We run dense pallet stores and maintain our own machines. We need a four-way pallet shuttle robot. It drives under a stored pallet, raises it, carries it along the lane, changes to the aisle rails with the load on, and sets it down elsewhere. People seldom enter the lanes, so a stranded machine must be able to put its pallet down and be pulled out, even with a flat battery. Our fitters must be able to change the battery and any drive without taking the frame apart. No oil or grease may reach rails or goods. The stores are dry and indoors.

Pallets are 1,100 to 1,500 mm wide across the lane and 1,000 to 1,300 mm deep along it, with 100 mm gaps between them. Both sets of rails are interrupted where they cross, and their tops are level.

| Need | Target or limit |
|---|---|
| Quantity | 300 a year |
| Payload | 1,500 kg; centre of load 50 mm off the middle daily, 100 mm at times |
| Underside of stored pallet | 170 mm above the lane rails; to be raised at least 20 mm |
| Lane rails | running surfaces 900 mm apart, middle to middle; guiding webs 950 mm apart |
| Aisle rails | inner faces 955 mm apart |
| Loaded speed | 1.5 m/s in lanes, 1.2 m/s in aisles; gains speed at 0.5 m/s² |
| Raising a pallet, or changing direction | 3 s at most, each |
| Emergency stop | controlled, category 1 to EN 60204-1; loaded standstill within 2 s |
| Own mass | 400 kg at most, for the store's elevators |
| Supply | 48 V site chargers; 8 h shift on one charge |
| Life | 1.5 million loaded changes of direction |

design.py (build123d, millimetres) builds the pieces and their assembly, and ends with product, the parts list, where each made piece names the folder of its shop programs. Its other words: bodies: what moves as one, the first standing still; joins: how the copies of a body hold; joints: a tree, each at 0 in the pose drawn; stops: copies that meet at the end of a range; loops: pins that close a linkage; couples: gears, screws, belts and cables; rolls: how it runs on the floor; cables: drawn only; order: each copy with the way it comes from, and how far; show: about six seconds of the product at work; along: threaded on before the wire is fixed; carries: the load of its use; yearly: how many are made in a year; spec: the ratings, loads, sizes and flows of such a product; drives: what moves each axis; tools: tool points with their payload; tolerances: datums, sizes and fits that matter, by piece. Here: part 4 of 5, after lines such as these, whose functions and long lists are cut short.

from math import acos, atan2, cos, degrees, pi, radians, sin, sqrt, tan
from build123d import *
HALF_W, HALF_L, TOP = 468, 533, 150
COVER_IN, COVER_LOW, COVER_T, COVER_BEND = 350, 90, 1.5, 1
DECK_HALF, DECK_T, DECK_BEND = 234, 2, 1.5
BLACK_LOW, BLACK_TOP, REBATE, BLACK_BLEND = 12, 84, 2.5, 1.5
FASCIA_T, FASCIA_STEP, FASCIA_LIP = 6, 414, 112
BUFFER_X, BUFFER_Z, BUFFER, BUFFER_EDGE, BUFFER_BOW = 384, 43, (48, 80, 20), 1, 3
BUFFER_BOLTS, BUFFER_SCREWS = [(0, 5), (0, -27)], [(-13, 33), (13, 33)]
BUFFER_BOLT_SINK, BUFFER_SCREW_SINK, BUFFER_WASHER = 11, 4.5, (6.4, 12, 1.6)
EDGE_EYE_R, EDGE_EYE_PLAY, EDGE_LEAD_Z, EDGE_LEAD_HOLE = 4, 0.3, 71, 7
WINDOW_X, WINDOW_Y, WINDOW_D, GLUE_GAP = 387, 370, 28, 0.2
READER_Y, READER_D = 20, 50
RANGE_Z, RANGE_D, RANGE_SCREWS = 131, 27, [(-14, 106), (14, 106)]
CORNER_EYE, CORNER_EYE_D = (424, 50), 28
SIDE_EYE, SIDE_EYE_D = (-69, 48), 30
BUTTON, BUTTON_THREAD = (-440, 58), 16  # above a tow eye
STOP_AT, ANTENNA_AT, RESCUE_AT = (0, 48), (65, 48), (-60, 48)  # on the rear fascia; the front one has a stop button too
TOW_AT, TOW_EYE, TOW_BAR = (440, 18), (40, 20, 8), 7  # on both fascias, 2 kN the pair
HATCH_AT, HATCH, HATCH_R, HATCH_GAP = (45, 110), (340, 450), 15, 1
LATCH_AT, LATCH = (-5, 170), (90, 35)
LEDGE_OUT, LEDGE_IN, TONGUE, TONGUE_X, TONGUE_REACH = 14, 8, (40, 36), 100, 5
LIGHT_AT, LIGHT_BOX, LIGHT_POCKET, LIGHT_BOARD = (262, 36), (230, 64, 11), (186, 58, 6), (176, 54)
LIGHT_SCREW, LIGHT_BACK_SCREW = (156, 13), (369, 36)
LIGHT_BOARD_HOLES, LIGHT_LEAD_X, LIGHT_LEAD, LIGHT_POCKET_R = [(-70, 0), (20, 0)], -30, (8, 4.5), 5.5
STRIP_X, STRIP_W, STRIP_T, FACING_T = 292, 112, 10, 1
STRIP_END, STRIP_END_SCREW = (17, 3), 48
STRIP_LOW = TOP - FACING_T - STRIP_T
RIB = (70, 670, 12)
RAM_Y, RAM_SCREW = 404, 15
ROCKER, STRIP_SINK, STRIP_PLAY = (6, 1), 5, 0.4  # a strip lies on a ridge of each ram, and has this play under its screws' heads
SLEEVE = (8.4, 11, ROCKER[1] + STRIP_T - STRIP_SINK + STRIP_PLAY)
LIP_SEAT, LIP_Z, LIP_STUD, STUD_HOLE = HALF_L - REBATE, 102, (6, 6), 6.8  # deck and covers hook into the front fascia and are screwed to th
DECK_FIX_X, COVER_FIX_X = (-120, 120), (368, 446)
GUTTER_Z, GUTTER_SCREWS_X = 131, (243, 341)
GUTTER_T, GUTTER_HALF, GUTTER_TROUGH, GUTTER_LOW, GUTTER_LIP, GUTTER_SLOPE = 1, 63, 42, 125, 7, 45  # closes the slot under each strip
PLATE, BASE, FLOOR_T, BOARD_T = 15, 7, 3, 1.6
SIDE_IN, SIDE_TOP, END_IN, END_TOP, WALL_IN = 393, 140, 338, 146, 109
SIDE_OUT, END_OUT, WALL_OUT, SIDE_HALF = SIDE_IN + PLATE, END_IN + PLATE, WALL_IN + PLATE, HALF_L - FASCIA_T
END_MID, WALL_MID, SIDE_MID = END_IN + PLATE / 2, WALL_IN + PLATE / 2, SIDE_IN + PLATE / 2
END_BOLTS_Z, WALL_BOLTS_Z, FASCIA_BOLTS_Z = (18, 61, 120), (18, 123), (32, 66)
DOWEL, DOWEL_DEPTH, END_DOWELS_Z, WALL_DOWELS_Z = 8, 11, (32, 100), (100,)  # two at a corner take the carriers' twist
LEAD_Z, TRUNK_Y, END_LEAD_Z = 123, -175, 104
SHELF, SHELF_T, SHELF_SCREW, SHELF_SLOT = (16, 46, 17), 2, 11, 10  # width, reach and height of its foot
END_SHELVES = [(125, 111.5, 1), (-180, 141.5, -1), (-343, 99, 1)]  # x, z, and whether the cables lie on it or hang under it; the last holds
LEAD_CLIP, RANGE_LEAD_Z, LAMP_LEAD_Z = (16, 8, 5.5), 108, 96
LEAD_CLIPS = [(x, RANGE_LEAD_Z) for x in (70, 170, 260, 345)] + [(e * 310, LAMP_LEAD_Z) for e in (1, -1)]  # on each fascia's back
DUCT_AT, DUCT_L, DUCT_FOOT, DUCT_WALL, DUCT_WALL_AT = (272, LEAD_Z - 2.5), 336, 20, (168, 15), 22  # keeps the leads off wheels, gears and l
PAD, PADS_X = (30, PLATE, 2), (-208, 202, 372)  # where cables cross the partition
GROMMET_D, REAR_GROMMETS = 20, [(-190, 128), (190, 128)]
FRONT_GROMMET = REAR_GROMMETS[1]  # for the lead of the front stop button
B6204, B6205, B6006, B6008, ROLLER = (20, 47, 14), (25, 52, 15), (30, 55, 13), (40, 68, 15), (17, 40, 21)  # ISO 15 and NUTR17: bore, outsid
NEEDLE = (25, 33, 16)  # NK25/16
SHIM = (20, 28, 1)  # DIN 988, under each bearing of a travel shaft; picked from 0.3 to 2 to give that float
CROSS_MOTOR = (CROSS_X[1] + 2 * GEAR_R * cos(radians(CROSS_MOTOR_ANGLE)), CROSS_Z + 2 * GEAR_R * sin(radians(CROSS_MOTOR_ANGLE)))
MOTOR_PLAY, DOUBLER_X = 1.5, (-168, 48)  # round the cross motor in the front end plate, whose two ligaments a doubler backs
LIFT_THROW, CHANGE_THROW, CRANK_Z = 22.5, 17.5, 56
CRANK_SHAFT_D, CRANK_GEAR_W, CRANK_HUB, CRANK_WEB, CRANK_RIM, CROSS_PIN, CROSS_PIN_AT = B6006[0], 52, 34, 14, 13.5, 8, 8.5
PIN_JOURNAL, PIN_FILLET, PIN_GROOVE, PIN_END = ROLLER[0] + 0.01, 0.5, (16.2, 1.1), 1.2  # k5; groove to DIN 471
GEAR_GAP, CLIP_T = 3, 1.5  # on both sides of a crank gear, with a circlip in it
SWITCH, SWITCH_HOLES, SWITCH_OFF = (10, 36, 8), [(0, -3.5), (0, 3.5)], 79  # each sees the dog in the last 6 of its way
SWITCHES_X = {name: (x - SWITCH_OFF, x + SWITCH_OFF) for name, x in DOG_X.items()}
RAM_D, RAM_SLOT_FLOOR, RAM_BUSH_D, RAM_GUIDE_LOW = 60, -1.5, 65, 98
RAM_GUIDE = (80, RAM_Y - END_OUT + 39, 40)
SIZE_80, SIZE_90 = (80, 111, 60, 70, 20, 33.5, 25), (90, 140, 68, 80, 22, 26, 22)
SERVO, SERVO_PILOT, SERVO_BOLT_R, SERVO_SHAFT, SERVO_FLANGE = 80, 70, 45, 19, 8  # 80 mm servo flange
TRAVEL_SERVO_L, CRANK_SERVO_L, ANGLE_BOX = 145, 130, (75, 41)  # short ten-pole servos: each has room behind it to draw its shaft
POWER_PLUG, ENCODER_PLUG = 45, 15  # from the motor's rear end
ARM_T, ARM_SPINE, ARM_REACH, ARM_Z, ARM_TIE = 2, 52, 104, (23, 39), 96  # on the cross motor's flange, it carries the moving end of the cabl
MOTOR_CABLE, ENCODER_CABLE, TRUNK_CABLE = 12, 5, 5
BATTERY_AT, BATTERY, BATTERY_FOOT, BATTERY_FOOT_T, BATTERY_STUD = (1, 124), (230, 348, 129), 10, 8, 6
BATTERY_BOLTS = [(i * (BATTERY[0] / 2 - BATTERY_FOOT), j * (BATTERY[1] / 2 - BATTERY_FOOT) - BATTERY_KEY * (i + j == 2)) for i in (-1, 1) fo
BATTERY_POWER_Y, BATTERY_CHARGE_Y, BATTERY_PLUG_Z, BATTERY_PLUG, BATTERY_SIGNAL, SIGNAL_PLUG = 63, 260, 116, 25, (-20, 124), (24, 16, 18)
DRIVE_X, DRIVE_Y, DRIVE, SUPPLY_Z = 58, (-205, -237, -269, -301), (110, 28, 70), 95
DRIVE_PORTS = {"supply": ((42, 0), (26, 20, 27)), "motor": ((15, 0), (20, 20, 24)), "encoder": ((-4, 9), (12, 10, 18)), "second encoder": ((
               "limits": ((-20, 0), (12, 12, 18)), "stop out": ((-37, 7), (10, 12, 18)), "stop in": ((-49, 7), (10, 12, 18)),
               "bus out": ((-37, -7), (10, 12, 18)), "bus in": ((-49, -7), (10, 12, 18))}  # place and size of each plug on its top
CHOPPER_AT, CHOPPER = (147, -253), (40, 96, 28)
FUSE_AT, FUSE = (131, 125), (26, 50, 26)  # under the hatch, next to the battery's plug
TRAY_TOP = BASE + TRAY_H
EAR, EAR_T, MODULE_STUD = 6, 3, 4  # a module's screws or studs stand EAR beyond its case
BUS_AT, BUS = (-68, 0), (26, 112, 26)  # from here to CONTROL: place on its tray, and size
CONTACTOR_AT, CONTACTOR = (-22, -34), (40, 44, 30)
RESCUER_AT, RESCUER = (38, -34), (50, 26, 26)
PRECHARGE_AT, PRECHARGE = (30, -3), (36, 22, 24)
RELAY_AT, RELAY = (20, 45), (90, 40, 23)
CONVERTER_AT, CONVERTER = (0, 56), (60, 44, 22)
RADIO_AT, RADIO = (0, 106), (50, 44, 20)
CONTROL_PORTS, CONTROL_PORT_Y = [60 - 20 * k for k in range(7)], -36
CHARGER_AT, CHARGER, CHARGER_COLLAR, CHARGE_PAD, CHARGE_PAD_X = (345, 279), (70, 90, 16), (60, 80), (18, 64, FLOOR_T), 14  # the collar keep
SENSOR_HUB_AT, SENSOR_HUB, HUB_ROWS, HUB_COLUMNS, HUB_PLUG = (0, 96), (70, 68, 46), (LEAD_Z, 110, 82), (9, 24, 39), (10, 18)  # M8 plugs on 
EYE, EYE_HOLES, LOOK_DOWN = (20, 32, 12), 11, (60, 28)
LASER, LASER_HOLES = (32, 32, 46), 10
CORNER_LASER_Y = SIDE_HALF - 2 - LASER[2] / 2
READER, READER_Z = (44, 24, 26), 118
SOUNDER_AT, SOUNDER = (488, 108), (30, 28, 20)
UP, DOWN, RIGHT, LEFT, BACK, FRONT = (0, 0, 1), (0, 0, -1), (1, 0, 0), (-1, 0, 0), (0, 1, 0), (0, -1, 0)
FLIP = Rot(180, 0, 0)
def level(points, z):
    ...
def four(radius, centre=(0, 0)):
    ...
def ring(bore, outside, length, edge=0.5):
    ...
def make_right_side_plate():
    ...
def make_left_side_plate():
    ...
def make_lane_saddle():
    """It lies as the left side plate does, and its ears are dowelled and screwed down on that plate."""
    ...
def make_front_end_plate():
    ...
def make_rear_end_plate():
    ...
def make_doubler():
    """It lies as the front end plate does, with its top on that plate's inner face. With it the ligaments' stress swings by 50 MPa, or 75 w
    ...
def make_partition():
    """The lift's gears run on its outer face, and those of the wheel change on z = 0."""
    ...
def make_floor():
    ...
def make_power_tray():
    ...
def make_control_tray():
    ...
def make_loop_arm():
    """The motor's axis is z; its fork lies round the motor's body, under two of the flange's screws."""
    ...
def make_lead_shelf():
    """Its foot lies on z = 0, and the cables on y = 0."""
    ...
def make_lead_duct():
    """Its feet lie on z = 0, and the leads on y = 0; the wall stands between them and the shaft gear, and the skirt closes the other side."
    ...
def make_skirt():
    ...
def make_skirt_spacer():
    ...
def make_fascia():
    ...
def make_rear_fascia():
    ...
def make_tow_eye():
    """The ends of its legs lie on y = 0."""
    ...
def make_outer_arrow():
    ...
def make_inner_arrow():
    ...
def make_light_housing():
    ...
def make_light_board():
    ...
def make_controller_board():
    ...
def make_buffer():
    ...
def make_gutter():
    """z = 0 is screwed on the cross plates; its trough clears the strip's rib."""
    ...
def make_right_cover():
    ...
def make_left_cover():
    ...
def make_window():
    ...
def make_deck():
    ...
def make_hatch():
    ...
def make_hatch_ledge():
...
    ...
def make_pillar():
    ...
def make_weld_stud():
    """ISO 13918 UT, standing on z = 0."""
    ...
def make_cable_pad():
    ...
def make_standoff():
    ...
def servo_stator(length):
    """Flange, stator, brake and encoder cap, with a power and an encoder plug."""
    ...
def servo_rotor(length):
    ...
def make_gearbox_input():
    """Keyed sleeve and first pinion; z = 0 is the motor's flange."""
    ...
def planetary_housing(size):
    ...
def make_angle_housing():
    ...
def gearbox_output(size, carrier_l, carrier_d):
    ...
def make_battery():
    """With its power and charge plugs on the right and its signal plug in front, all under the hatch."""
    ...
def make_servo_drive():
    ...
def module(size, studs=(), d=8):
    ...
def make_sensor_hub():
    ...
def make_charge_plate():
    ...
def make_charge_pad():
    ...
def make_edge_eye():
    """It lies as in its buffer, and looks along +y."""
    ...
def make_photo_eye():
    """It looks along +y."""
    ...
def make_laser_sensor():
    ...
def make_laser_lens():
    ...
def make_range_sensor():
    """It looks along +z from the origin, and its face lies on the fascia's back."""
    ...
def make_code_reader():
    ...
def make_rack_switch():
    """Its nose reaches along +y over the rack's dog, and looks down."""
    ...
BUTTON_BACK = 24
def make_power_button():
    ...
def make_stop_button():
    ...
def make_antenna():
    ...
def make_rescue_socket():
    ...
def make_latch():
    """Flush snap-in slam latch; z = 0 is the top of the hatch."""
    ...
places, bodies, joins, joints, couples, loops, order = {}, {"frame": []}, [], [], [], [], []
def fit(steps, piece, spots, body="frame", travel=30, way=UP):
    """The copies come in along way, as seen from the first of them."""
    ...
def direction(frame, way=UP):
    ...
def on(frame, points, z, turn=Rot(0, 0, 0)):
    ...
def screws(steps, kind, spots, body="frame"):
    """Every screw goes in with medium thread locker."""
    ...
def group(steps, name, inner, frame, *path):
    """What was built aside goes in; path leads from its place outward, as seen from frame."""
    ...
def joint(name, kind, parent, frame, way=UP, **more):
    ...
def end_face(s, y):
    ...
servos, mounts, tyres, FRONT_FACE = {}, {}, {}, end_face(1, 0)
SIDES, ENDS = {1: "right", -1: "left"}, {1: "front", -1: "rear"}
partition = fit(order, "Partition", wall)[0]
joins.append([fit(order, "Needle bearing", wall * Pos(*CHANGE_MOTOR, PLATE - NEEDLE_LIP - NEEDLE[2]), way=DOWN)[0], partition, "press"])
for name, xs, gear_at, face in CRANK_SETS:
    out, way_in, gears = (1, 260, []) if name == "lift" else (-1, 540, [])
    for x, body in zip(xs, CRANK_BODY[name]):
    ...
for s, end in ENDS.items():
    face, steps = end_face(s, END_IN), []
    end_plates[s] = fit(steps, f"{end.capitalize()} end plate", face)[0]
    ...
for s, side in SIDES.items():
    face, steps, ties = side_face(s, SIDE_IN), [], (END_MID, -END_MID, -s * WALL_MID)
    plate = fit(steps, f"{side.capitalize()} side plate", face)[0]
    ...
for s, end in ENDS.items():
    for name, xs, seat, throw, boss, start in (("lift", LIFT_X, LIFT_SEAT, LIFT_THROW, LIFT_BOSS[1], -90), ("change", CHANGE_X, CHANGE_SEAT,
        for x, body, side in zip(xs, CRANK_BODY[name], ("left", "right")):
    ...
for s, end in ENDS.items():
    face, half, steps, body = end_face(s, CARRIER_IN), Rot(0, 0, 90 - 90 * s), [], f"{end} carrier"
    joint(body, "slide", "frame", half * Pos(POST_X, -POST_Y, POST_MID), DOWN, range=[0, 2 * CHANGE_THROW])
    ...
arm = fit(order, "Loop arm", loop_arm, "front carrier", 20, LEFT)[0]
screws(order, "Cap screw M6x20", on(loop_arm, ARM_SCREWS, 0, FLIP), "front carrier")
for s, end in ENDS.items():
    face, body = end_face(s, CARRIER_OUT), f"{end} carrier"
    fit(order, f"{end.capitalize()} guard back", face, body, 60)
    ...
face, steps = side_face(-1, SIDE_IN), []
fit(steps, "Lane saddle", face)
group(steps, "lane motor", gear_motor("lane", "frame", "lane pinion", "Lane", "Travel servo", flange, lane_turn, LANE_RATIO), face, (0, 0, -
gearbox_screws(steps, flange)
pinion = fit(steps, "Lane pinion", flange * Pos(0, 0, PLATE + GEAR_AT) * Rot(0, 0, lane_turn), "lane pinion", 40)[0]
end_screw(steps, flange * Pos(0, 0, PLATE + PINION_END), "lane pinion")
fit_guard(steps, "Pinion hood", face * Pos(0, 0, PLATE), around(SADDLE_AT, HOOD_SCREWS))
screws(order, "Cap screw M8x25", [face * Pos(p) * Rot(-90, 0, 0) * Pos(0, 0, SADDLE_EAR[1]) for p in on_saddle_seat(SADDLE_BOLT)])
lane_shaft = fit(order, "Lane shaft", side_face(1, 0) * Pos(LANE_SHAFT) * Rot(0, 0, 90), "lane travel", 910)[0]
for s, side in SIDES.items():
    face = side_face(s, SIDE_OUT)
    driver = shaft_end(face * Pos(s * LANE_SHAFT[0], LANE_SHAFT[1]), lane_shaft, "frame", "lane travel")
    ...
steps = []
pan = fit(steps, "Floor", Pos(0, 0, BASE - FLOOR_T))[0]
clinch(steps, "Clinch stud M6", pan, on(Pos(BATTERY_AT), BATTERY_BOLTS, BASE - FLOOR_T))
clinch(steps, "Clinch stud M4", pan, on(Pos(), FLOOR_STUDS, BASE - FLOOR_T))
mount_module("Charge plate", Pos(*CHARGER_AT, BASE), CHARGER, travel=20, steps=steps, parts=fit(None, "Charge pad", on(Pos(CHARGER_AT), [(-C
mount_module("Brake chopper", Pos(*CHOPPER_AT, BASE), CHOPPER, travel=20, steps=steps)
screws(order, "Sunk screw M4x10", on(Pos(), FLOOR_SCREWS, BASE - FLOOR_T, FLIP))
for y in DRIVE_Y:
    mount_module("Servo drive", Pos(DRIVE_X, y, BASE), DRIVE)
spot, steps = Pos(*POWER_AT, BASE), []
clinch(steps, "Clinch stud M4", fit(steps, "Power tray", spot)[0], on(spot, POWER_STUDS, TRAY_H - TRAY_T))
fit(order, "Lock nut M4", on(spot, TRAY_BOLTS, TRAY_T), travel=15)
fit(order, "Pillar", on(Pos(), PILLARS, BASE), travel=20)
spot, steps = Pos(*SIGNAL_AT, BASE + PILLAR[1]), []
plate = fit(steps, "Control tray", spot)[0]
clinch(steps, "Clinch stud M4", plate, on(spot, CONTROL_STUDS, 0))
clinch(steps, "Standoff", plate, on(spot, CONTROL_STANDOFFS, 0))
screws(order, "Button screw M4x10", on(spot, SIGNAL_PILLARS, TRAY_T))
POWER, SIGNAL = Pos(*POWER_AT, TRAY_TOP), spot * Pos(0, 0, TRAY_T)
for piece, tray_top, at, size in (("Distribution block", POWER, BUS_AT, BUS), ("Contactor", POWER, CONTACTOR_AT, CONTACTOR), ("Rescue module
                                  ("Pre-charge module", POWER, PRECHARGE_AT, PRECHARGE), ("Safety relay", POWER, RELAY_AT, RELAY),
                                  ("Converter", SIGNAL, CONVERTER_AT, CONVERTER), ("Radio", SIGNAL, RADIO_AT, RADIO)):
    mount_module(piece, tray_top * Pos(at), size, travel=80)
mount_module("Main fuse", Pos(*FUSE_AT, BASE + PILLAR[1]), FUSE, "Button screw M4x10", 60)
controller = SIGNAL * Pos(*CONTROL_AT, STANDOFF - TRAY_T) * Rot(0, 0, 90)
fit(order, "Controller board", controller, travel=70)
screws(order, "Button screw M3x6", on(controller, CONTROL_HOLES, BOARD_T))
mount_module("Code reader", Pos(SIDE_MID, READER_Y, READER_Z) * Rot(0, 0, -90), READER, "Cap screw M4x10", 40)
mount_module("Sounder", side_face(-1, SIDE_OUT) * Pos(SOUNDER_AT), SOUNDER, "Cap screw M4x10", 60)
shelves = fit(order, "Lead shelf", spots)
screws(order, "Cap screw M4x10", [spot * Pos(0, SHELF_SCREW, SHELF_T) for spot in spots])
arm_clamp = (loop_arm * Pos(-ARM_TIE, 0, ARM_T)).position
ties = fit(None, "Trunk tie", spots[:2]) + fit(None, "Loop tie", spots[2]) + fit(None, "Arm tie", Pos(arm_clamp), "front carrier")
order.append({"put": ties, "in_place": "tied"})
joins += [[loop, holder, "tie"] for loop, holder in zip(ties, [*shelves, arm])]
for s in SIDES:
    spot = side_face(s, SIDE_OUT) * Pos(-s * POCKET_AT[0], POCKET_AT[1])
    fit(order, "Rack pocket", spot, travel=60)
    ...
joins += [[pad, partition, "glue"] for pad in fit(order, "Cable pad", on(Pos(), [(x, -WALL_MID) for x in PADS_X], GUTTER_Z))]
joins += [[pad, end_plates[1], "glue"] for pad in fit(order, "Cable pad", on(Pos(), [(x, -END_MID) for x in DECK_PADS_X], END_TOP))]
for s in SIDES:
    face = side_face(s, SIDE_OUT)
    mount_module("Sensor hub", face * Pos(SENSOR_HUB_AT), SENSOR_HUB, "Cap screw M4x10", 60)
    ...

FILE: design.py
for s, end in ENDS.items():
    face, steps = end_face(s, SIDE_HALF), []
    panel = fit(steps, "Fascia" if s > 0 else "Rear fascia", face)[0]
    spots = on(face, [(e * TOW_AT[0], TOW_AT[1] + TOW_EYE[2]) for e in (1, -1)], FASCIA_T, Rot(90, 0, 0))
    joins += [[eye, panel, "weld"] for eye in fit(steps, "Tow eye", spots, way=BACK)]  # fillet welds round both legs
    for e in (1, -1):
        centre, inner = face * Pos(e * LIGHT_AT[0], LIGHT_AT[1]), []
        for piece in ("Outer arrow", "Inner arrow"):
            joins.append([fit(steps, piece, centre * (Pos() if e > 0 else Pos(0, 0, FASCIA_T) * Rot(0, 180, 0)), travel=12)[0], panel, "glue"])
        box = centre * Pos(0, 0, -LIGHT_BOX[2]) * Rot(0, 0, 90 - 90 * e)
        fit(inner, "Light housing", box)
        fit(inner, "Light board", box * Pos(0, 0, LIGHT_BOX[2] - LIGHT_POCKET[2]))
        screws(inner, "Button screw M3x6", on(box, LIGHT_BOARD_HOLES, LIGHT_BOX[2] - LIGHT_POCKET[2] + BOARD_T))
        group(steps, f"{end} {SIDES[s * e]} light", inner, face, (0, 0, -20))
        screws(steps, "Button screw M6x12", face * Pos(e * LIGHT_SCREW[0], LIGHT_SCREW[1], FASCIA_T - 3.5))
        screws(steps, "Sunk screw M6x16", face * Pos(e * LIGHT_BACK_SCREW[0], LIGHT_BACK_SCREW[1], FASCIA_T))
    joins += [[clip, panel, "glue"] for clip in fit(steps, "Lead clip", on(face, LEAD_CLIPS, 0, FLIP), travel=12)]
    fit(steps, "Range sensor", face * Pos(0, RANGE_Z), way=DOWN)
    screws(steps, "Sunk screw M3x8", on(face, RANGE_SCREWS, FASCIA_T - REBATE))
    for piece, at in [("Power button", BUTTON), ("Stop button", STOP_AT)] if s > 0 else [("Stop button", STOP_AT), ("Antenna", ANTENNA_AT), ("Rescue socket", RESCUE_AT)]:
        fit(steps, piece, face * Pos(*at, FASCIA_T))
    group(order, f"{end} fascia", steps, face, (0, 0, 40))
    screws(order, "Sunk screw M6x16", on(face, [(e * SIDE_MID, z) for e in (1, -1) for z in FASCIA_BOLTS_Z], FASCIA_T))
    buffers = on(face, [(BUFFER_X, BUFFER_Z), (-BUFFER_X, BUFFER_Z)], FASCIA_T)
    fit(order, "Edge eye", buffers)
    fit(order, "Buffer", buffers)
    seats = [spot for pad in buffers for spot in on(pad, BUFFER_BOLTS, BUFFER[2] - BUFFER_BOLT_SINK)]
    fit(order, "Washer M6", seats)
    screws(order, "Cap screw M6x16", [spot * Pos(0, 0, BUFFER_WASHER[2]) for spot in seats])
    screws(order, "Cap screw M4x20", [spot for pad in buffers for spot in on(pad, BUFFER_SCREWS, BUFFER[2] - BUFFER_SCREW_SINK)])
fit(order, "Gutter", on(Pos(), [(s * STRIP_X, 0) for s in SIDES], GUTTER_Z))
screws(order, "Button screw M5x8", on(Pos(), [(s * x, y) for s in SIDES for x in GUTTER_SCREWS_X for y in (END_MID, -END_MID, -WALL_MID)], GUTTER_Z + GUTTER_T))
strips = {}
for s, side in SIDES.items():
    spot, steps, body = Pos(s * STRIP_X, 0, STRIP_LOW), [], f"{side} strip"
    strips[s] = fit(steps, "Strip", spot, body)[0]
    joins.append([fit(steps, "Strip rib", spot * Pos(0, 0, -RIB[2]), body, way=DOWN)[0], strips[s], "weld"])  # stitched fillet welds
    joins.append([fit(steps, "Strip facing", spot * Pos(0, 0, STRIP_T), body)[0], strips[s], "glue"])
    for e in ENDS:
        cap = spot * end_face(e, STRIP_HALF)
        fit(steps, "Strip end", cap, body)
        screws(steps, "Sunk screw M3x10", on(cap, [(i * STRIP_END_SCREW, STRIP_T / 2 - 1) for i in (1, -1)], STRIP_END[1]), body)
    group(order, body, steps, spot, (0, 0, 50))
    fit(order, "Strip sleeve", on(spot, STRIP_BOLTS, -ROCKER[1]), body, 20)
    screws(order, "Button screw M8x20", on(spot, STRIP_BOLTS, SLEEVE[2] - ROCKER[1]), body)
    joint(body, "slide", "frame", Pos(s * STRIP_X, -RAM_Y, RAM_GUIDE_LOW + RAM_GUIDE[2] / 2), range=[0, 2 * LIFT_THROW])


def hook_on(name, steps, sheet, t, xs, pivot_z, angle):
    """Its studs go into the front fascia, its rear is swung down, and two screws hold it there. It comes off the same way, with the strips left on."""
    joins.extend([peg, sheet, "weld"] for peg in fit(steps, "Weld stud", on(end_face(1, HALF_L - t), [(x, LIP_Z) for x in xs], 0, FLIP), travel=12))
    group(order, name, steps, Pos(), (0, -LIP_STUD[1] - 3, 0), (0, 0, 70))
    order[-1]["turn"] = {"at": [0, t - HALF_L, pivot_z], "axis": [1, 0, 0], "angle": angle}
    screws(order, "Button screw M5x6", on(end_face(-1, LIP_SEAT + t), [(-x, LIP_Z) for x in xs], 0))


steps, hatch = [], Pos(*HATCH_AT, TOP - DECK_T)
deck = fit(steps, "Deck", Pos(0, 0, TOP))[0]
ledge = fit(steps, "Hatch ledge", hatch * Pos(0, 0, -DECK_T), way=DOWN)[0]
joins.append([ledge, deck, "weld"])  # spot welds
hook_on("deck", steps, deck, DECK_T, DECK_FIX_X, LIP_Z - 2, 3.1)
for s, side in SIDES.items():
    half, steps = Rot(0, 0, 90 - 90 * s), []
    shell = fit(steps, f"{side.capitalize()} cover", half * Pos(COVER_IN, 0, TOP))[0]
    joins += [[pane, shell, "glue"] for pane in fit(steps, "Window", on(half, [(WINDOW_X, WINDOW_Y), (WINDOW_X, -WINDOW_Y)], TOP - COVER_T), travel=70, way=DOWN)]
    hook_on(f"{side} cover", steps, shell, COVER_T, [s * x for x in COVER_FIX_X], LIP_Z + 2, 3.4)

# The battery goes in through the hatch, as when it is changed.
fit(order, "Battery", Pos(*BATTERY_AT, BASE), travel=150)
fit(order, "Lock nut M6", on(Pos(BATTERY_AT), BATTERY_BOLTS, BASE + BATTERY_FOOT_T), travel=20)
steps = []
lid = fit(steps, "Hatch", hatch)[0]
joins += [[tongue, lid, "weld"] for tongue in fit(steps, "Hatch tongue", on(hatch, [(e * TONGUE_X, (TONGUE[1] - HATCH[1]) / 2 - TONGUE_REACH) for e in (1, -1)], -DECK_T), way=DOWN)]
group(order, "hatch", steps, hatch, (0, 7, 0.3), (0, 0, 40))
order[-1]["turn"] = {"at": list((hatch * Pos(0, HATCH_GAP - HATCH[1] / 2)).position), "axis": [1, 0, 0], "angle": 3}
spot, tilt = hatch * Pos(*LATCH_AT, DECK_T), 60  # the latch is swung in bolt first; in use its paddle draws the bolt back

joins += [[fit(order, "Latch", spot, travel=60, way=(0, -cos(radians(tilt)), sin(radians(tilt))))[0], lid, "snap"], [lid, ledge, "rests"]]
order[-1]["turn"] = {"at": list((spot * Pos(0, LATCH[1] / 2)).position), "axis": [1, 0, 0], "angle": -tilt}

# ---- Cables
# On and off: the power button has its own lead to the battery, whose management board then opens or closes the pack's output. Switched off, nothing draws current.
# 48 V: battery, 100 A peak, 2 x 16 mm2 -> main fuse 80 A, under the hatch -> the rescue module's through stud -> contactor -> distribution block,
#   40 A and 2 x 6 mm2 a branch -> four servo drives, 30 A rated and 90 A peak each.
#   One motor runs at a time. Each drive has one cable to its motor (4 x 2.5 mm2 for 25 A rated and 75 A peak, and a pair for the 24 V brake) and one to its encoder;
#   those of lift and wheel change read their two rack switches as end limits.
#   The brake chopper burns what the battery will not take back, 45 A for 1.7 s at most. Its branch, 2 x 2.5 mm2, has a 25 A fuse in the block; its thermal cut-out
#   lies in the safety relay's input loop, so that a resistor that stays on opens the contactor.
#   The charge plate, 50 A, 2 x 10 mm2, goes to the battery's own charge port, which has a 63 A fuse and is dead away from a charger.
# 24 V, 5 A: converter, fed from ahead of the contactor through the block's 5 A fuse -> controller board -> radio, safety relay, drive logic and the two sensor hubs, each on its own port with CAN.
#   Each hub feeds and reads two pallet eyes, two edge eyes, a rail eye, two laser sensors, a range sensor and two light boards. The right one also has the code reader,
#   the left one the sounder. The radio's antenna stands outside the steel, on the rear fascia.
# Stop, category 1: the two contacts of the front and the rear button lie in series in the safety relay's input loops. Its prompt contacts have the drives brake by their motors,
#   with 90 N m at the lane wheels or 110 at the cross wheels at most, 1.66 s from full speed with load; 1.8 s after the button is pressed
#   its timed contacts open both channels of their safe torque off, the 24 V of all brakes and the contactor's coil. These go from drive to drive in one lead.
#   The relay resets only if the contactor's mirror contact is closed, and the pre-charge module passes the coil's supply on only once it has charged the drives.
# Rescue, with a flat or tripped battery: the rear socket takes 48 V and 24 V from outside, 4 x 2.5 mm2, to the rescue module. The 48 V pass its diode and 15 A fuse to the
#   through stud, and wake converter, controller and drives: the shuttle sets its pallet down and raises its cross wheels by its own motors. The 24 V pull the module's two
#   relays, which switch the lane and cross brakes from their drives to that supply, each by its own lead to the motor plug. Lift and wheel change stay braked, and it is towed by its eyes, or in an aisle by a rod in a side plate.
# A cable with several cores is drawn as one; the plugs on battery, motors, drives and hubs are drawn as part of these
cables = []
X, Y, Z = (lambda v: {0: v}), (lambda v: {1: v}), (lambda v: {2: v})  # a leg of a cable's way; X(..) | Z(..) is a slanted one
HIGH, OVER_PAD, UNDER_HIGH, UNDER_GUTTER = 139, 135, 124, 114
FEED_LANE, TRUNK_LANE, RELAY_LANE = (SHELF_SLOT + 2 + 4.5 * k - END_IN for k in range(3))  # on the front end plate's right shelf
PAST_DOUBLER, BUS_LANE = 7, -125
ORANGE, GREEN, RED, YELLOW, SIGNAL_LEAD = "#e2661a rubber", "#2f8f46 rubber", "#c0281e rubber", "#d9b91c rubber", "black rubber"


def cable(d, finish, start, *legs, frame=Pos(), moving=()):
    """Straight legs with bends of three diameters' radius. moving: a way of its own that comes before start and rides on the front carrier; between the two it hangs free."""
    through = [[body, list((frame * Pos(p)).position), direction(frame, w)] for body, way in (("front carrier", moving), ("frame", (start, *legs))) if way for p, w in bends(d, *way)]
    cables.append({"d": d, "finish": finish, "through": through})


def bends(d, start, *legs):
    corners = [Vector(start)]
    for leg in legs:
        corners.append(Vector([leg.get(k, v) for k, v in enumerate(corners[-1])]))
    ways = [(b - a).normalized() for a, b in zip(corners, corners[1:])]
    points = [(corners[0], ways[0])]
    for corner, a, b in zip(corners[1:], ways, ways[1:]):
        reach = 3 * d * tan(acos(a.dot(b)) / 2)
        points += [(corner - a * reach, a), (corner + b * reach, b)]
    points.append((corners[-1], ways[-1]))
    return [(p, w) for k, (p, w) in enumerate(points) if k == 0 or (p - points[k - 1][0]).length > 0.5]


def plug(motor, length, from_rear, across, out):
    return (mounts[motor] * Pos(across, SERVO / 2 + out, from_rear - length)).position


def drive_port(k, name):
    (x, y), size = DRIVE_PORTS[name]
    return Vector(DRIVE_X + x, DRIVE_Y[k] + y, BASE + DRIVE[2] + size[2])


def down_to(spot):
    return Y(spot.Y), X(spot.X), Z(spot.Z)


def on_tray(tray_top, at, x, y, z):
    return (tray_top * Pos(at[0] + x, at[1] + y, z)).position


def control_port(k):
    return (controller * Pos(CONTROL_PORTS[k], CONTROL_PORT_Y, BOARD_T + 6)).position


def over_cross_motor(lane):
    """From a lane on the right shelf, past the doubler, to where it turns toward the control tray."""
    return X(END_SHELVES[0][0] - 15), X(DOUBLER_X[1] + 12) | Y(lane + PAST_DOUBLER) | Z(HIGH), X(PADS_X[0] + lane - TRUNK_LANE)


def to_controller(k):
    return down_to(control_port(k))


def beside_battery(k):
    """Along the battery's left side to a port."""
    end = control_port(k)
    return X(BUS_LANE), Y(end.Y - 30), X(end.X) | Y(end.Y), Z(end.Z)


# Motors
for d, finish, port, from_rear, half, lanes in ((MOTOR_CABLE, ORANGE, "motor", POWER_PLUG, 9, (161, 183)), (ENCODER_CABLE, GREEN, "encoder", ENCODER_PLUG, 7, (150, 172))):
    for k, motor in enumerate(("change", "lift")):
        end = drive_port(k, port)
        corner = (Y(end.Y + 28), X(lanes[k] - 28) | Y(end.Y)) if d == ENCODER_CABLE else (Y(end.Y),)  # inside the motor cable's bend
        cable(d, finish, plug(motor, CRANK_SERVO_L, from_rear, 0, 8) - Vector(half, 0, 0), X(lanes[k]), Y(42), Y(-30) | Z(HIGH), *corner, X(end.X), Z(end.Z))
for d, finish, port, from_rear, lane in ((MOTOR_CABLE, ORANGE, "motor", POWER_PLUG, -160), (ENCODER_CABLE, GREEN, "second encoder", ENCODER_PLUG, -178)):
    cable(d, finish, plug("lane", TRAVEL_SERVO_L, from_rear, 0, 14), X(-284), X(-222) | Z(UNDER_HIGH), X(lane), Y(-100) | Z(HIGH), *down_to(drive_port(2, port)))

# The cross motor's two cables are of drag-chain grade. They are tied to its arm, so that nothing pulls at the plugs, and hang free for 175 mm to a shelf at the height of
# mid-stroke: the 35 mm stroke bends them to no less than 22 diameters, and the slack of the turn behind the shelf stays at rest.
arm_z, shelf_x, shelf_z = CROSS_MOTOR[1] + sum(ARM_Z) / 2, END_SHELVES[2][0] + SHELF[0] / 2, END_SHELVES[2][1] + MOTOR_CABLE / 2
arm_end, power_y = CROSS_MOTOR[0] - ARM_REACH, arm_clamp.Y + ARM_T + MOTOR_CABLE / 2
encoder_y = power_y + (MOTOR_CABLE + ENCODER_CABLE + 1) / 2
end, start = drive_port(3, "motor"), plug("cross", TRAVEL_SERVO_L, POWER_PLUG, 0, 8) - Vector(0, 9, 0)
cable(MOTOR_CABLE, ORANGE, (shelf_x, power_y, shelf_z), X(-386), Y(-236), X(-300), X(-185) | Y(-290) | Z(UNDER_HIGH), X(-148) | Z(HIGH + 1), X(-105) | Y(end.Y), X(end.X), Z(end.Z),
      moving=(start, Y(start.Y - 15), Y(power_y) | Z(arm_z), X(arm_end)))
end, start = drive_port(3, "encoder"), plug("cross", TRAVEL_SERVO_L, ENCODER_PLUG, 0, 14)
cable(ENCODER_CABLE, GREEN, (shelf_x, encoder_y, shelf_z), X(-366), Y(-262) | Z(shelf_z + 11), Y(-224), X(-298), X(-183) | Y(-279) | Z(UNDER_HIGH), X(-130) | Z(UNDER_HIGH + 6),
      X(-95) | Y(end.Y) | Z(HIGH), X(end.X), Z(end.Z), moving=(start, X(start.X - 15), Y(-240), Y(encoder_y) | Z(arm_z), X(arm_end)))

# 48 V
battery_x = BATTERY_AT[0] + BATTERY[0] / 2 + BATTERY_PLUG
block_at, rescuer_at, contactor_at, precharge_at, relay_at = (on_tray(POWER, at, 0, 0, SUPPLY_Z - TRAY_TOP) for at in (BUS_AT, RESCUER_AT, CONTACTOR_AT, PRECHARGE_AT, RELAY_AT))
block_left, block_right, rescuer_right = block_at.X - BUS[0] / 2, block_at.X + BUS[0] / 2, rescuer_at.X + RESCUER[0] / 2


def over_partition(y, x):
    """Under the right cover, and down to the power tray."""
    return Y(-20), Y(-75) | Z(SUPPLY_Z + 48), Y(y), Z(SUPPLY_Z), X(x)


cable(8, SIGNAL_LEAD, (battery_x, BATTERY_POWER_Y - 7, BATTERY_PLUG_Z), X(361), *over_partition(block_at.Y + 16, block_right))
cable(8, RED, (FUSE_AT[0], BATTERY_POWER_Y + 16, BATTERY_PLUG_Z), Y(FUSE_AT[1] - FUSE[1] / 2))
cable(8, RED, (FUSE_AT[0], FUSE_AT[1] + FUSE[1] / 2, BATTERY_PLUG_Z), Y(FUSE_AT[1] + FUSE[1] + 3), X(371), *over_partition(rescuer_at.Y + 6, rescuer_right))
for finish, pole in ((SIGNAL_LEAD, -7), (RED, 7)):
    cable(7, finish, (CHARGER_AT[0], BATTERY_CHARGE_Y + pole, BASE + CHARGER[2] + 10), Z(BATTERY_PLUG_Z), X(battery_x))
cable(8, RED, rescuer_at - Vector(RESCUER[0] / 2, 0, 0), X(contactor_at.X + CONTACTOR[0] / 2))
cable(8, RED, contactor_at - Vector(CONTACTOR[0] / 2, 0, 0), X(block_right))
cable(4, RED, rescuer_at + Vector(-8, RESCUER[1] / 2, 0), Y(precharge_at.Y - PRECHARGE[1] / 2))
cable(5, RED, precharge_at + Vector(-PRECHARGE[0] / 2, 7, 0), X(block_right))  # one core charges the drives, the other feeds the converter's fuse
for k, y in enumerate(DRIVE_Y):
    cable(12, SIGNAL_LEAD, (block_left, y + block_at.Y - sum(DRIVE_Y) / 4, SUPPLY_Z), X(block_left - 15), X(DRIVE_X + DRIVE[0] / 2 + 15) | Y(y), X(DRIVE_X + DRIVE[0] / 2))
cable(7, SIGNAL_LEAD, (CHOPPER_AT[0] - 16, block_at.Y + 6, BASE + CHOPPER[2]), Z(TRAY_TOP + 4), X(block_left))

# 24 V and bus
end = on_tray(SIGNAL, CONVERTER_AT, -15, 0, CONVERTER[2])
cable(4, SIGNAL_LEAD, (block_at.X, block_at.Y - BUS[1] / 2 + 14, TRAY_TOP + BUS[2]), Z(UNDER_GUTTER + 5), X(block_at.X - 30) | Y(FEED_LANE), X(block_at.X - 45), X(block_at.X - 65) | Z(UNDER_GUTTER),
      *over_cross_motor(FEED_LANE), *down_to(end))
for k, high, end in ((1, OVER_PAD, on_tray(SIGNAL, CONVERTER_AT, 12, 0, CONVERTER[2])), (5, HIGH + 5, on_tray(SIGNAL, RADIO_AT, 5, 0, RADIO[2]))):
    cable(4, SIGNAL_LEAD, control_port(k), Z(high), X(end.X), Y(end.Y), Z(end.Z))
cable(4, SIGNAL_LEAD, drive_port(0, "bus in"), Z(HIGH), *beside_battery(0))
for finish, chain in ((SIGNAL_LEAD, "bus"), (YELLOW, "stop")):
    for k in range(3):
        end = drive_port(k + 1, f"{chain} in")
        cable(4, finish, drive_port(k, f"{chain} out"), Z(end.Z + 13), X(end.X) | Y(end.Y), Z(end.Z))
signal_x, signal_y = BATTERY_SIGNAL[0] - SIGNAL_PLUG[0] / 2, BATTERY_AT[1] - (BATTERY[1] + SIGNAL_PLUG[1]) / 2
cable(3, SIGNAL_LEAD, (signal_x, signal_y + 3, BATTERY_SIGNAL[1]), X(-50), X(-75) | Z(130), *beside_battery(4))

# Stop, limits, rescue and antenna
relay_top, relay_rear, relay_front, end = TRAY_TOP + RELAY[2] - 2, relay_at.Y + 14, relay_at.Y - 14, drive_port(0, "stop in")
cable(4, SIGNAL_LEAD, (relay_at.X + 10, relay_front, relay_top), Z(UNDER_GUTTER), Y(RELAY_LANE), *over_cross_motor(RELAY_LANE), *to_controller(2))
cable(4, YELLOW, (relay_at.X - 30, relay_front, relay_top), Z(UNDER_GUTTER), X(220), X(180) | Y(-182), X(end.X + 25), X(end.X) | Y(end.Y), Z(end.Z))
cable(3, YELLOW, (precharge_at.X, relay_at.Y - RELAY[1] / 2, SUPPLY_Z + 7), Y(precharge_at.Y + PRECHARGE[1] / 2))
cable(3, YELLOW, precharge_at + Vector(-PRECHARGE[0] / 2, 0, 7), X(contactor_at.X + 14), Y(contactor_at.Y + CONTACTOR[1] / 2))
cable(3, YELLOW, (contactor_at.X + 5, relay_at.Y - RELAY[1] / 2, SUPPLY_Z + 7), Y(contactor_at.Y + CONTACTOR[1] / 2))
rear_y, (rear_x, rear_z) = HALF_L - BUTTON_BACK, REAR_GROMMETS[1]
cable(3, YELLOW, (STOP_AT[0], -rear_y, STOP_AT[1]), Y(14 - rear_y), Z(FRONT_GROMMET[1]), Y(-END_OUT - 11), X(FRONT_GROMMET[0] - 5), Y(relay_front), X(225) | Z(UNDER_GUTTER + 6),
      X(relay_at.X - 10), Z(relay_top))
cable(3, YELLOW, (CHOPPER_AT[0] - 16, CHOPPER_AT[1] + 31, BASE + CHOPPER[2]), Z(UNDER_GUTTER + 6), X(240), X(relay_at.X - 10) | Y(relay_rear), Z(relay_top))
cable(3, YELLOW, (-STOP_AT[0], rear_y, STOP_AT[1]), Y(rear_y - 14), Z(rear_z), Y(END_OUT + 11), X(rear_x - 5), Y(290), X(PADS_X[1] + 5) | Y(230), Y(0), Y(-40) | Z(OVER_PAD), Y(-191), Z(UNDER_GUTTER - 2),
      X(relay_at.X - 30), Y(relay_rear), Z(relay_top))
cable(7, SIGNAL_LEAD, (-RESCUE_AT[0], rear_y, RESCUE_AT[1]), Y(rear_y - 22), Z(rear_z), Y(END_OUT + 24), X(rear_x + 3), Y(290), X(255) | Z(UNDER_GUTTER - 3), X(381),
      *over_partition(rescuer_at.Y - 7, rescuer_right))
rescuer_top = rescuer_at + Vector(-19, 0, TRAY_TOP + RESCUER[2] - SUPPLY_Z)
cable(4, SIGNAL_LEAD, rescuer_top + Vector(0, 5, 0), Z(UNDER_GUTTER + 5), X(block_at.X), Z(TRAY_TOP + BUS[2]))  # the minus of the 48 V from outside
for k, side in ((2, 10.5), (3, -1)):
    end = drive_port(k, "motor") + Vector(8, 0, 0)
    cable(3, YELLOW, rescuer_top + Vector(0, side, 0), Z(UNDER_GUTTER + 6), X(280), X(180) | Y(end.Y), X(end.X), Z(end.Z))
end = on_tray(SIGNAL, RADIO_AT, -12, 12, RADIO[2])
cable(3, SIGNAL_LEAD, (-ANTENNA_AT[0], rear_y, ANTENNA_AT[1]), Y(rear_y - 14), Z(rear_z), Y(END_OUT + 12), X(-rear_x), Y(310), X(end.X) | Y(end.Y) | Z(end.Z + 12), Z(end.Z))
for k, (name, high, way) in enumerate((("change", OVER_PAD, 1), ("lift", HIGH, -1))):
    for x, pin in zip(SWITCHES_X[name], (-3, 3)):
        end, out = drive_port(k, "limits") + Vector(pin, 0, 0), Y(-168) | Z(high)
        legs = (X(end.X), out) if 0 < way * (end.X - x) < 35 else (X(x + way * 17), out, X(end.X))
        cable(3, SIGNAL_LEAD, (x + way * SWITCH[0] / 2, -WALL_MID, OVER_PAD), *legs, Y(end.Y), Z(end.Z))

# Sensors and lamps, above the wheels and behind a skirt
hub_end, clip_y, duct_end = SENSOR_HUB[0] / 2 + HUB_PLUG[1], SIDE_HALF - LEAD_CLIP[2] / 2, DUCT_AT[0] - DUCT_L / 2
trunk_x = SIDE_OUT + HUB_COLUMNS[0]
LANES = [SIDE_OUT + DUCT_WALL_AT + 3.5 + 4.5 * k for k in range(5)]


def to_hub(e, lane):
    """From a duct's lane to its plug."""
    column, row = ((0, 1), (1, 1), (1, 0), (2, 0), (2, 1))[lane]
    return Y(e * (duct_end - 5)), X(SIDE_OUT + HUB_COLUMNS[column]) | Y(e * (hub_end + 8)) | Z(HUB_ROWS[row]), Y(e * hub_end)


def from_end(e, lane):
    return X(LANES[lane]), Y(e * 505), Y(e * 481) | Z(LEAD_Z), *to_hub(e, lane)


cable(TRUNK_CABLE, SIGNAL_LEAD, (trunk_x, -hub_end, LEAD_Z), Y(TRUNK_Y - 3), X(380), X(360) | Z(UNDER_GUTTER), X(335), Y(TRUNK_LANE), *over_cross_motor(TRUNK_LANE),
      Y(10), Y(50) | Z(131), *to_controller(3))
cable(TRUNK_CABLE, SIGNAL_LEAD, (-trunk_x, -hub_end, LEAD_Z), Y(TRUNK_Y - 3), X(-380), X(-362) | Z(UNDER_GUTTER), X(-225), X(-188) | Z(UNDER_HIGH + 2), Y(-135) | Z(HIGH), *to_controller(6))
for s in SIDES:
    half = Rot(0, 0, 90 - 90 * s)
    for e in (1, -1):
        cable(3, SIGNAL_LEAD, (SIDE_IN, e * WINDOW_Y, LEAD_Z), X(LANES[0]), *to_hub(e, 0), frame=half)
        cable(3, SIGNAL_LEAD, (BUFFER_X, e * HALF_L, EDGE_LEAD_Z), Y(e * (SIDE_HALF - 9)), Z(END_LEAD_Z), *from_end(e, 3), frame=half)
        cable(3, SIGNAL_LEAD, (LIGHT_AT[0] + LIGHT_LEAD_X, e * clip_y, LIGHT_AT[1]), Z(LAMP_LEAD_Z), *from_end(e, 4), frame=half)
    cable(3, SIGNAL_LEAD, (22, -clip_y, RANGE_LEAD_Z), *from_end(-1, 2), frame=half)
    cable(3, SIGNAL_LEAD, (LANES[1], -CORNER_LASER_Y, CORNER_EYE[1] + LASER[1] / 2), Z(LEAD_Z), *to_hub(-1, 1), frame=half)
    cable(3, SIGNAL_LEAD, (SIDE_OUT + HUB_COLUMNS[1], SIDE_EYE[0], SIDE_EYE[1] + LASER[1] / 2), Z(HUB_ROWS[2]), Y(-hub_end), frame=half)
    cable(3, SIGNAL_LEAD, (trunk_x, LOOK_DOWN[0] + 5, LOOK_DOWN[1] + EYE[1] / 2), Z(HUB_ROWS[2]), Y(hub_end), frame=half)
cable(3, SIGNAL_LEAD, (SIDE_OUT + SOUNDER[2], SOUNDER_AT[0], LEAD_Z - 3), X(LANES[1]), Y(SOUNDER_AT[0] - 12), Y(450) | Z(LEAD_Z), *to_hub(1, 1), frame=Rot(0, 0, 180))
cable(3, SIGNAL_LEAD, (WINDOW_X + 2 + READER[1] / 2, READER_Y - 18, READER_Z + READER[2] - 1), X(trunk_x), Z(SENSOR_HUB_AT[1] + SENSOR_HUB[1] / 2))
cable(3, RED, (signal_x, signal_y - 3, BATTERY_SIGNAL[1]), X(-50), X(-75) | Z(OVER_PAD), X(-112), Y(-188), X(-127), X(-142) | Z(UNDER_GUTTER), X(-335), X(-378) | Y(TRUNK_Y) | Z(LEAD_Z + 5.5),
      X(-LANES[2]), Y(-230), Y(-260) | Z(LEAD_Z), Y(38 - HALF_L), X(BUTTON[0]) | Z(BUTTON[1]), Y(BUTTON_BACK - HALF_L))


def copies(piece, shape):
    return [spot * shape for spot in places[piece]]


if __name__ == "__main__":
    assembly = Compound(children=[
        *copies("Right side plate", make_right_side_plate()),  # Right side plate
        *copies("Left side plate", make_left_side_plate()),  # Left side plate
        *copies("Lane saddle", make_lane_saddle()),  # Lane saddle
        *copies("Front end plate", make_front_end_plate()),  # Front end plate
        *copies("Rear end plate", make_rear_end_plate()),  # Rear end plate
        *copies("Doubler", make_doubler()),  # Doubler
        *copies("Partition", make_partition()),  # Partition
        *copies("Floor", make_floor()),  # Floor
        *copies("Power tray", make_power_tray()),  # Power tray
        *copies("Control tray", make_control_tray()),  # Control tray
        *copies("Lead shelf", make_lead_shelf()),  # Lead shelf
        *copies("Lead duct", make_lead_duct()),  # Lead duct
        *copies("Loop arm", make_loop_arm()),  # Loop arm
        *copies("Skirt", make_skirt()),  # Skirt
        *copies("Skirt spacer", make_skirt_spacer()),  # Skirt spacer
        *copies("Fascia", make_fascia()),  # Fascia
        *copies("Rear fascia", make_rear_fascia()),  # Rear fascia
        *copies("Tow eye", make_tow_eye()),  # Tow eye
        *copies("Outer arrow", make_outer_arrow()),  # Outer arrow
        *copies("Inner arrow", make_inner_arrow()),  # Inner arrow
        *copies("Light housing", make_light_housing()),  # Light housing
        *copies("Light board", make_light_board()),  # Light board
        *copies("Controller board", make_controller_board()),  # Controller board
        *copies("Buffer", make_buffer()),  # Buffer
        *copies("Gutter", make_gutter()),  # Gutter
        *copies("Right cover", make_right_cover()),  # Right cover
        *copies("Left cover", make_left_cover()),  # Left cover
        *copies("Window", make_window()),  # Window
        *copies("Deck", make_deck()),  # Deck
        *copies("Hatch", make_hatch()),  # Hatch
        *copies("Hatch ledge", make_hatch_ledge()),  # Hatch ledge
        *copies("Hatch tongue", make_hatch_tongue()),  # Hatch tongue
        *copies("Strip", make_strip()),  # Strip
        *copies("Strip rib", make_strip_rib()),  # Strip rib
        *copies("Strip facing", make_strip_facing()),  # Strip facing
        *copies("Strip end", make_strip_end()),  # Strip end
        *copies("Strip sleeve", make_strip_sleeve()),  # Strip sleeve
        *copies("Hub", make_hub()),  # Hub
        *copies("Tyre", make_tyre()),  # Tyre
        *copies("Cross hub", make_cross_hub()),  # Cross hub
        *copies("Cross tyre", make_cross_tyre()),  # Cross tyre
        *copies("Wheel cap", make_wheel_cap()),  # Wheel cap
        *copies("Axle", make_axle()),  # Axle
        *copies("End washer", make_end_washer()),  # End washer
        *copies("Wheel gear", make_wheel_gear()),  # Wheel gear
        *copies("Shaft gear", make_shaft_gear()),  # Shaft gear
        *copies("Lane pinion", make_lane_pinion()),  # Lane pinion
        *copies("Cross pinion", make_cross_pinion()),  # Cross pinion
        *copies("Wiper", make_wiper()),  # Wiper
        *copies("Right gear guard", make_right_gear_guard()),  # Right gear guard
        *copies("Left gear guard", make_left_gear_guard()),  # Left gear guard
        *copies("Pinion hood", make_pinion_hood()),  # Pinion hood
        *copies("Front gear guard", make_front_gear_guard()),  # Front gear guard
        *copies("Rear gear guard", make_rear_gear_guard()),  # Rear gear guard
        *copies("Front guard back", make_front_guard_back()),  # Front guard back
        *copies("Rear guard back", make_rear_guard_back()),  # Rear guard back
        *copies("Crank gear", make_crank_gear()),  # Crank gear
        *copies("Crank pinion", make_crank_pinion()),  # Crank pinion
        *copies("Lane shaft", make_lane_shaft()),  # Lane shaft
        *copies("Cross shaft", make_cross_shaft()),  # Cross shaft
        *copies("Front carrier", make_front_carrier()),  # Front carrier
        *copies("Rear carrier", make_rear_carrier()),  # Rear carrier
        *copies("Track", make_track()),  # Track

        *copies("Post bracket", make_post_bracket()),  # Post bracket
        *copies("Guide post", make_guide_post()),  # Guide post
        *copies("Guide block", make_guide_block()),  # Guide block
        *copies("Post bush", make_post_bush()),  # Post bush
        *copies("Lift crank", make_lift_crank()),  # Lift crank
        *copies("Change crank", make_change_crank()),  # Change crank
        *copies("Lift shaft", make_lift_shaft()),  # Lift shaft
        *copies("Change shaft", make_change_shaft()),  # Change shaft
        *copies("Lift gear case", make_lift_gear_case()),  # Lift gear case
        *copies("Change gear case", make_change_gear_case()),  # Change gear case
        *copies("Gearbox adapter", make_gearbox_adapter()),  # Gearbox adapter
        *copies("Crank housing", make_crank_housing()),  # Crank housing
        *copies("Lift rack", make_lift_rack()),  # Lift rack
        *copies("Change rack", make_change_rack()),  # Change rack
        *copies("Rack dog", make_rack_dog()),  # Rack dog
        *copies("Rack guide", make_rack_guide()),  # Rack guide
        *copies("Rack slipper", make_rack_slipper()),  # Rack slipper
        *copies("Rack pocket", make_rack_pocket()),  # Rack pocket
        *copies("Ram", make_ram()),  # Ram
        *copies("Ram guide", make_ram_guide()),  # Ram guide
        *copies("Ram bush", make_ram_bush()),  # Ram bush
        *copies("6204 outer ring", outer_ring(B6204)),  # 6204 outer ring
        *copies("6204 inner ring", inner_ring(B6204)),  # 6204 inner ring
        *copies("6205 outer ring", outer_ring(B6205)),  # 6205 outer ring
        *copies("6205 inner ring", inner_ring(B6205)),  # 6205 inner ring
        *copies("6006 outer ring", outer_ring(B6006)),  # 6006 outer ring
        *copies("6006 inner ring", inner_ring(B6006)),  # 6006 inner ring
        *copies("6008 outer ring", outer_ring(B6008)),  # 6008 outer ring
        *copies("6008 inner ring", inner_ring(B6008)),  # 6008 inner ring
        *copies("Needle bearing", ring(*NEEDLE, 0.3)),  # Needle bearing
        *copies("Roller core", make_roller_core()),  # Roller core
        *copies("Roller", make_roller()),  # Roller
        *copies("Travel servo stator", servo_stator(TRAVEL_SERVO_L)),  # Travel servo stator
        *copies("Travel servo rotor", servo_rotor(TRAVEL_SERVO_L)),  # Travel servo rotor
        *copies("Crank servo stator", servo_stator(CRANK_SERVO_L)),  # Crank servo stator
        *copies("Crank servo rotor", servo_rotor(CRANK_SERVO_L)),  # Crank servo rotor
        *copies("Lane gearbox", make_angle_housing()),  # Lane gearbox
        *copies("Lane gearbox input", make_gearbox_input()),  # Lane gearbox input
        *copies("Lane gearbox output", gearbox_output(SIZE_80, 40, 34)),  # Lane gearbox output
        *copies("Cross gearbox", planetary_housing(SIZE_80)),  # Cross gearbox
        *copies("Cross gearbox input", make_gearbox_input()),  # Cross gearbox input
        *copies("Cross gearbox output", gearbox_output(SIZE_80, SIZE_80[1] - 66, 56)),  # Cross gearbox output
        *copies("Crank gearbox", planetary_housing(SIZE_90)),  # Crank gearbox
        *copies("Crank gearbox input", make_gearbox_input()),  # Crank gearbox input
        *copies("Crank gearbox output", gearbox_output(SIZE_90, SIZE_90[1] - 66, 56)),  # Crank gearbox output
        *copies("Battery", make_battery()),  # Battery
        *copies("Charge plate", make_charge_plate()),  # Charge plate
        *copies("Charge pad", make_charge_pad()),  # Charge pad
        *copies("Servo drive", make_servo_drive()),  # Servo drive
        *copies("Distribution block", module(BUS, [(0, y) for y in (-24, 0, 24)])),  # Distribution block
        *copies("Contactor", module(CONTACTOR, [(-11, 0), (11, 0)], 12)),  # Contactor
        *copies("Main fuse", module(FUSE, [(0, -15), (0, 15)], 12)),  # Main fuse
        *copies("Rescue module", module(RESCUER, [(10, 0)], 12)),  # Rescue module
        *copies("Pre-charge module", module(PRECHARGE)),  # Pre-charge module
        *copies("Brake chopper", module(CHOPPER)),  # Brake chopper
        *copies("Safety relay", module(RELAY, [(x, y) for x in (-30, -10, 10, 30) for y in (-14, 14)], 5)),  # Safety relay
        *copies("Converter", module(CONVERTER)),  # Converter
        *copies("Radio", module(RADIO)),  # Radio
        *copies("Sensor hub", make_sensor_hub()),  # Sensor hub
        *copies("Sounder", module(SOUNDER, [(0, 0)], 20)),  # Sounder
        *copies("Photo eye", make_photo_eye()),  # Photo eye
        *copies("Edge eye", make_edge_eye()),  # Edge eye
        *copies("Laser sensor", make_laser_sensor()),  # Laser sensor
        *copies("Laser lens", make_laser_lens()),  # Laser lens
        *copies("Range sensor", make_range_sensor()),  # Range sensor
        *copies("Code reader", make_code_reader()),  # Code reader
        *copies("Rack switch", make_rack_switch()),  # Rack switch
        *copies("Power button", make_power_button()),  # Power button
        *copies("Stop button", make_stop_button()),  # Stop button
        *copies("Antenna", make_antenna()),  # Antenna
        *copies("Rescue socket", make_rescue_socket()),  # Rescue socket
        *copies("Latch", make_latch()),  # Latch
        *copies("Grommet", make_grommet()),  # Grommet
        *copies("Standoff", make_standoff()),  # Standoff
        *copies("Pillar", make_pillar()),  # Pillar
        *copies("Weld stud", make_weld_stud()),  # Weld stud
        *copies("Clinch stud M4", clinch_stud(MODULE_STUD, 12)),  # Clinch stud M4
        *copies("Clinch stud M6", clinch_stud(BATTERY_STUD, 20)),  # Clinch stud M6
        *copies("Lock nut M4", nut(MODULE_STUD, 7, 3.2, 1.8)),  # Lock nut M4
        *copies("Lock nut M6", nut(BATTERY_STUD, 10, 5.2, 1.8)),  # Lock nut M6
        *copies("Washer M6", ring(*BUFFER_WASHER, 0.1)),  # Washer M6
        *copies("Shim ring", ring(*SHIM, 0.1)),  # Shim ring
        *copies("Trunk tie", shelf_tie(TRUNK_CABLE, 2.5)),  # Trunk tie
        *copies("Loop tie", shelf_tie(MOTOR_CABLE, 4.8)),  # Loop tie
        *copies("Arm tie", cable_tie(0, ARM_T + MOTOR_CABLE + ENCODER_CABLE + 0.5, *ARM_Z, 4.8)),  # Arm tie
        *copies("Lead clip", make_lead_clip()),  # Lead clip
        *copies("Cable pad", make_cable_pad()),  # Cable pad
        *copies("Key 6x6x36", key(B6204[0], TRAVEL_KEY)),  # Key 6x6x36
        *copies("Key 8x7x50", key(CRANK_SHAFT_D, CRANK_KEY)),  # Key 8x7x50
        *copies("Circlip 52", circlip(46, 55, 2)),  # Circlip 52
        *copies("Circlip 30", circlip(28.6, 37, CLIP_T)),  # Circlip 30
        *copies("Circlip 17", circlip(PIN_GROOVE[0], 21, 1)),  # Circlip 17
        *copies("Dowel 8x20", dowel(DOWEL, 20)),  # Dowel 8x20
        *copies("Spring pin", make_spring_pin()),  # Spring pin
        *copies("Button screw M3x6", button_screw(3, 6)),  # Button screw M3x6
        *copies("Button screw M4x10", button_screw(4, 10)),  # Button screw M4x10
        *copies("Button screw M5x6", button_screw(5, 6)),  # Button screw M5x6
        *copies("Button screw M5x8", button_screw(5, 8)),  # Button screw M5x8
        *copies("Button screw M6x12", button_screw(6, 12)),  # Button screw M6x12
        *copies("Button screw M8x20", button_screw(8, 20)),  # Button screw M8x20
        *copies("Cap screw M3x14", cap_screw(3, 14)),  # Cap screw M3x14
        *copies("Cap screw M3x20", cap_screw(3, 20)),  # Cap screw M3x20
        *copies("Cap screw M4x10", cap_screw(4, 10)),  # Cap screw M4x10
        *copies("Cap screw M4x20", cap_screw(4, 20)),  # Cap screw M4x20
        *copies("Cap screw M6x12", cap_screw(6, 12)),  # Cap screw M6x12
        *copies("Cap screw M6x16", cap_screw(6, 16)),  # Cap screw M6x16
        *copies("Cap screw M6x20", cap_screw(6, 20)),  # Cap screw M6x20
        *copies("Cap screw M6x35", cap_screw(6, 35)),  # Cap screw M6x35
        *copies("Cap screw M6x65", cap_screw(6, 65)),  # Cap screw M6x65
        *copies("Cap screw M8x16", cap_screw(8, 16)),  # Cap screw M8x16
        *copies("Cap screw M8x20", cap_screw(8, 20)),  # Cap screw M8x20
        *copies("Cap screw M8x25", cap_screw(8, 25)),  # Cap screw M8x25
        *copies("Cap screw M8x40", cap_screw(8, 40)),  # Cap screw M8x40
        *copies("Cap screw M8x50", cap_screw(8, 50)),  # Cap screw M8x50
        *copies("Cap screw M8x70", cap_screw(8, 70)),  # Cap screw M8x70
        *copies("Set screw M8x10", set_screw(8, 10)),  # Set screw M8x10
        *copies("Sunk screw M3x8", sunk_screw(3, 8)),  # Sunk screw M3x8
        *copies("Sunk screw M3x10", sunk_screw(3, 10)),  # Sunk screw M3x10
        *copies("Sunk screw M4x10", sunk_screw(4, 10)),  # Sunk screw M4x10
        *copies("Sunk screw M4x20", sunk_screw(4, 20)),  # Sunk screw M4x20
        *copies("Sunk screw M6x16", sunk_screw(6, 16)),  # Sunk screw M6x16
        *copies("Sunk screw M8x20", sunk_screw(8, 20)),  # Sunk screw M8x20
        *copies("Sunk screw M12x30", sunk_screw(12, 30)),  # Sunk screw M12x30
    ])

S355, C45, ALLOY, CASE, FREE = "structural steel S355", "steel C45", "alloy steel 42CrMo4", "case-hardening steel 16MnCr5", "free-cutting steel 11SMnPb30"
SHEET, TUBE, AL_SHEET, AL_BAR, BRONZE, ACETAL, ACRYLIC = "steel DC01", "mild steel S235", "aluminium 5052-H32", "aluminium 6061-T6", "phosphor bronze", "acetal (POM)", "acrylic"
BLACK, GREY, TEAL, OPAL = "#151516 paint", "#404243 paint", "#35b0b0 paint", "white plastic"
STEEL, ZINC, BLACKENED, ALUMINIUM = "steel", "zinc steel", "blackened steel", "aluminium"
STANDARD = {"Cap": "ISO4762", "Sunk": "ISO10642", "Button": "ISO7380", "Set": "ISO4026", "Dowel": "ISO2338"}
TRAVEL_SERVO = "short ten-pole servo motor 48 V 1000 W 3.2 N m 3000 rpm (3500 at most) with holding brake and absolute encoder"
CRANK_SERVO = "short ten-pole servo motor 48 V 750 W 2.4 N m 3000 rpm with holding brake and absolute encoder"
LANE_BOX, CROSS_BOX = "right-angle hypoid gearbox size 80, 8:1, 60 N m", "planetary gearbox size 80, 15:1, 110 N m"
CRANK_BOX = "planetary gearbox size 90, three stages, 75:1, 160 N m, 255 N m peak, splined output"
CHARGER_NAME = "charging brush plate 2 poles 60 V 50 A"
LASER_NAME = "laser distance sensor 24 V 1 W"


def made(material, finish, *names):
    return {name: {"folder": name.lower().replace(" ", "_"), "material": material, "finish": finish} for name in names}


def bought(name, finish, grams, *threads, **more):
    return {"bought": name, "finish": finish, "grams": grams, "threads": [t for some in threads for t in some], **more}


def thread(points, d, depth, into=DOWN, male=False, pitch=None):
    return [{"male": male, "d": d, "pitch": pitch or {3: 0.5, 4: 0.7, 6: 1, 8: 1.25}[d], "from": list(p), "to": list(Vector(p) + Vector(into) * depth)} for p in points]


def gearbox(kind, name, size, mount, grams):
    motor_screws = [tuple((mount * Pos(p)).position) for p in four(SERVO_BOLT_R)]
    return {f"{kind} gearbox": bought(name, ALUMINIUM, grams[0], thread(level(four(size[3] / 2), 0), 6, 13), thread(motor_screws, 6, 14, direction(mount))),
            f"{kind} gearbox output": bought(name, STEEL, grams[1], thread([(0, 0, size[5])], 8, 19) if size is SIZE_80 else []),
            f"{kind} gearbox input": bought(name, STEEL, 150)}


PANEL_THREAD = thread([(0, 0, 0)], BUTTON_THREAD, BUTTON_BACK, male=True, pitch=1)

product = {
    "name": "Four-way pallet shuttle",
    "yearly": 300,
    "pieces": {
        **made(S355, BLACK, "Right side plate", "Left side plate", "Lane saddle", "Front end plate", "Rear end plate", "Doubler", "Partition", "Fascia", "Rear fascia", "Tow eye", "Front carrier", "Rear carrier"),
        **made(AL_SHEET, BLACK, "Skirt"),
        **made(FREE, ZINC, "End washer", "Rack dog"),
        **made(TUBE, ZINC, "Skirt spacer"),
        **made(SHEET, BLACK, "Floor", "Gutter"),
        **made(SHEET, ZINC, "Front guard back", "Rear guard back", "Loop arm"),
        **made("PA12", "#2c2c2e plastic", "Rack pocket", "Right gear guard", "Left gear guard", "Pinion hood", "Front gear guard", "Rear gear guard"),
        **made("rubber NBR", "black rubber", "Wiper"),
        **made(AL_SHEET, ALUMINIUM, "Power tray", "Control tray", "Lead shelf", "Lead duct"),
        **made(ACRYLIC, OPAL, "Outer arrow", "Inner arrow"),
        **made(AL_BAR, ALUMINIUM, "Light housing", "Wheel cap", "Gearbox adapter"),
        **made("FR4", "white plastic", "Light board"),
        **made("FR4", "green plastic", "Controller board"),
        **made(ACETAL, "#232325 plastic", "Buffer"),
        **made(SHEET, TEAL, "Right cover", "Left cover"),
        **made(ACRYLIC, "#33302f plastic", "Window"),
        **made(SHEET, GREY, "Deck", "Hatch", "Hatch ledge", "Hatch tongue", "Strip end"),
        **made(S355, GREY, "Strip", "Strip rib"),
        **made("rubber NBR", "#38383b rubber", "Strip facing"),  # emery grit on a rubber backing
        **made(C45, ZINC, "Hub", "Cross hub"),
        **made("TPU", "#b97a38 plastic", "Tyre", "Cross tyre"),
        **made(ALLOY, STEEL, "Axle", "Lane shaft", "Cross shaft", "Strip sleeve", "Lift rack", "Change rack", "Ram", "Guide post", "Lift shaft", "Change shaft"),
        **made(CASE, STEEL, "Wheel gear", "Shaft gear", "Lane pinion", "Cross pinion", "Crank gear", "Crank pinion", "Track"),
        **made(S355, BLACKENED, "Post bracket", "Guide block", "Crank housing", "Ram guide", "Lift gear case", "Change gear case"),
        **made(BRONZE, "bronze", "Rack guide", "Rack slipper"),
        **made(ALLOY, BLACKENED, "Lift crank", "Change crank"),
        **{name: {"bought": f"{STANDARD[name.split()[0]]} {name.split()[-1]}", "finish": STEEL if name.startswith(("Dowel", "Sunk screw M3x8")) else BLACKENED} for name in places if name.split()[0] in STANDARD},
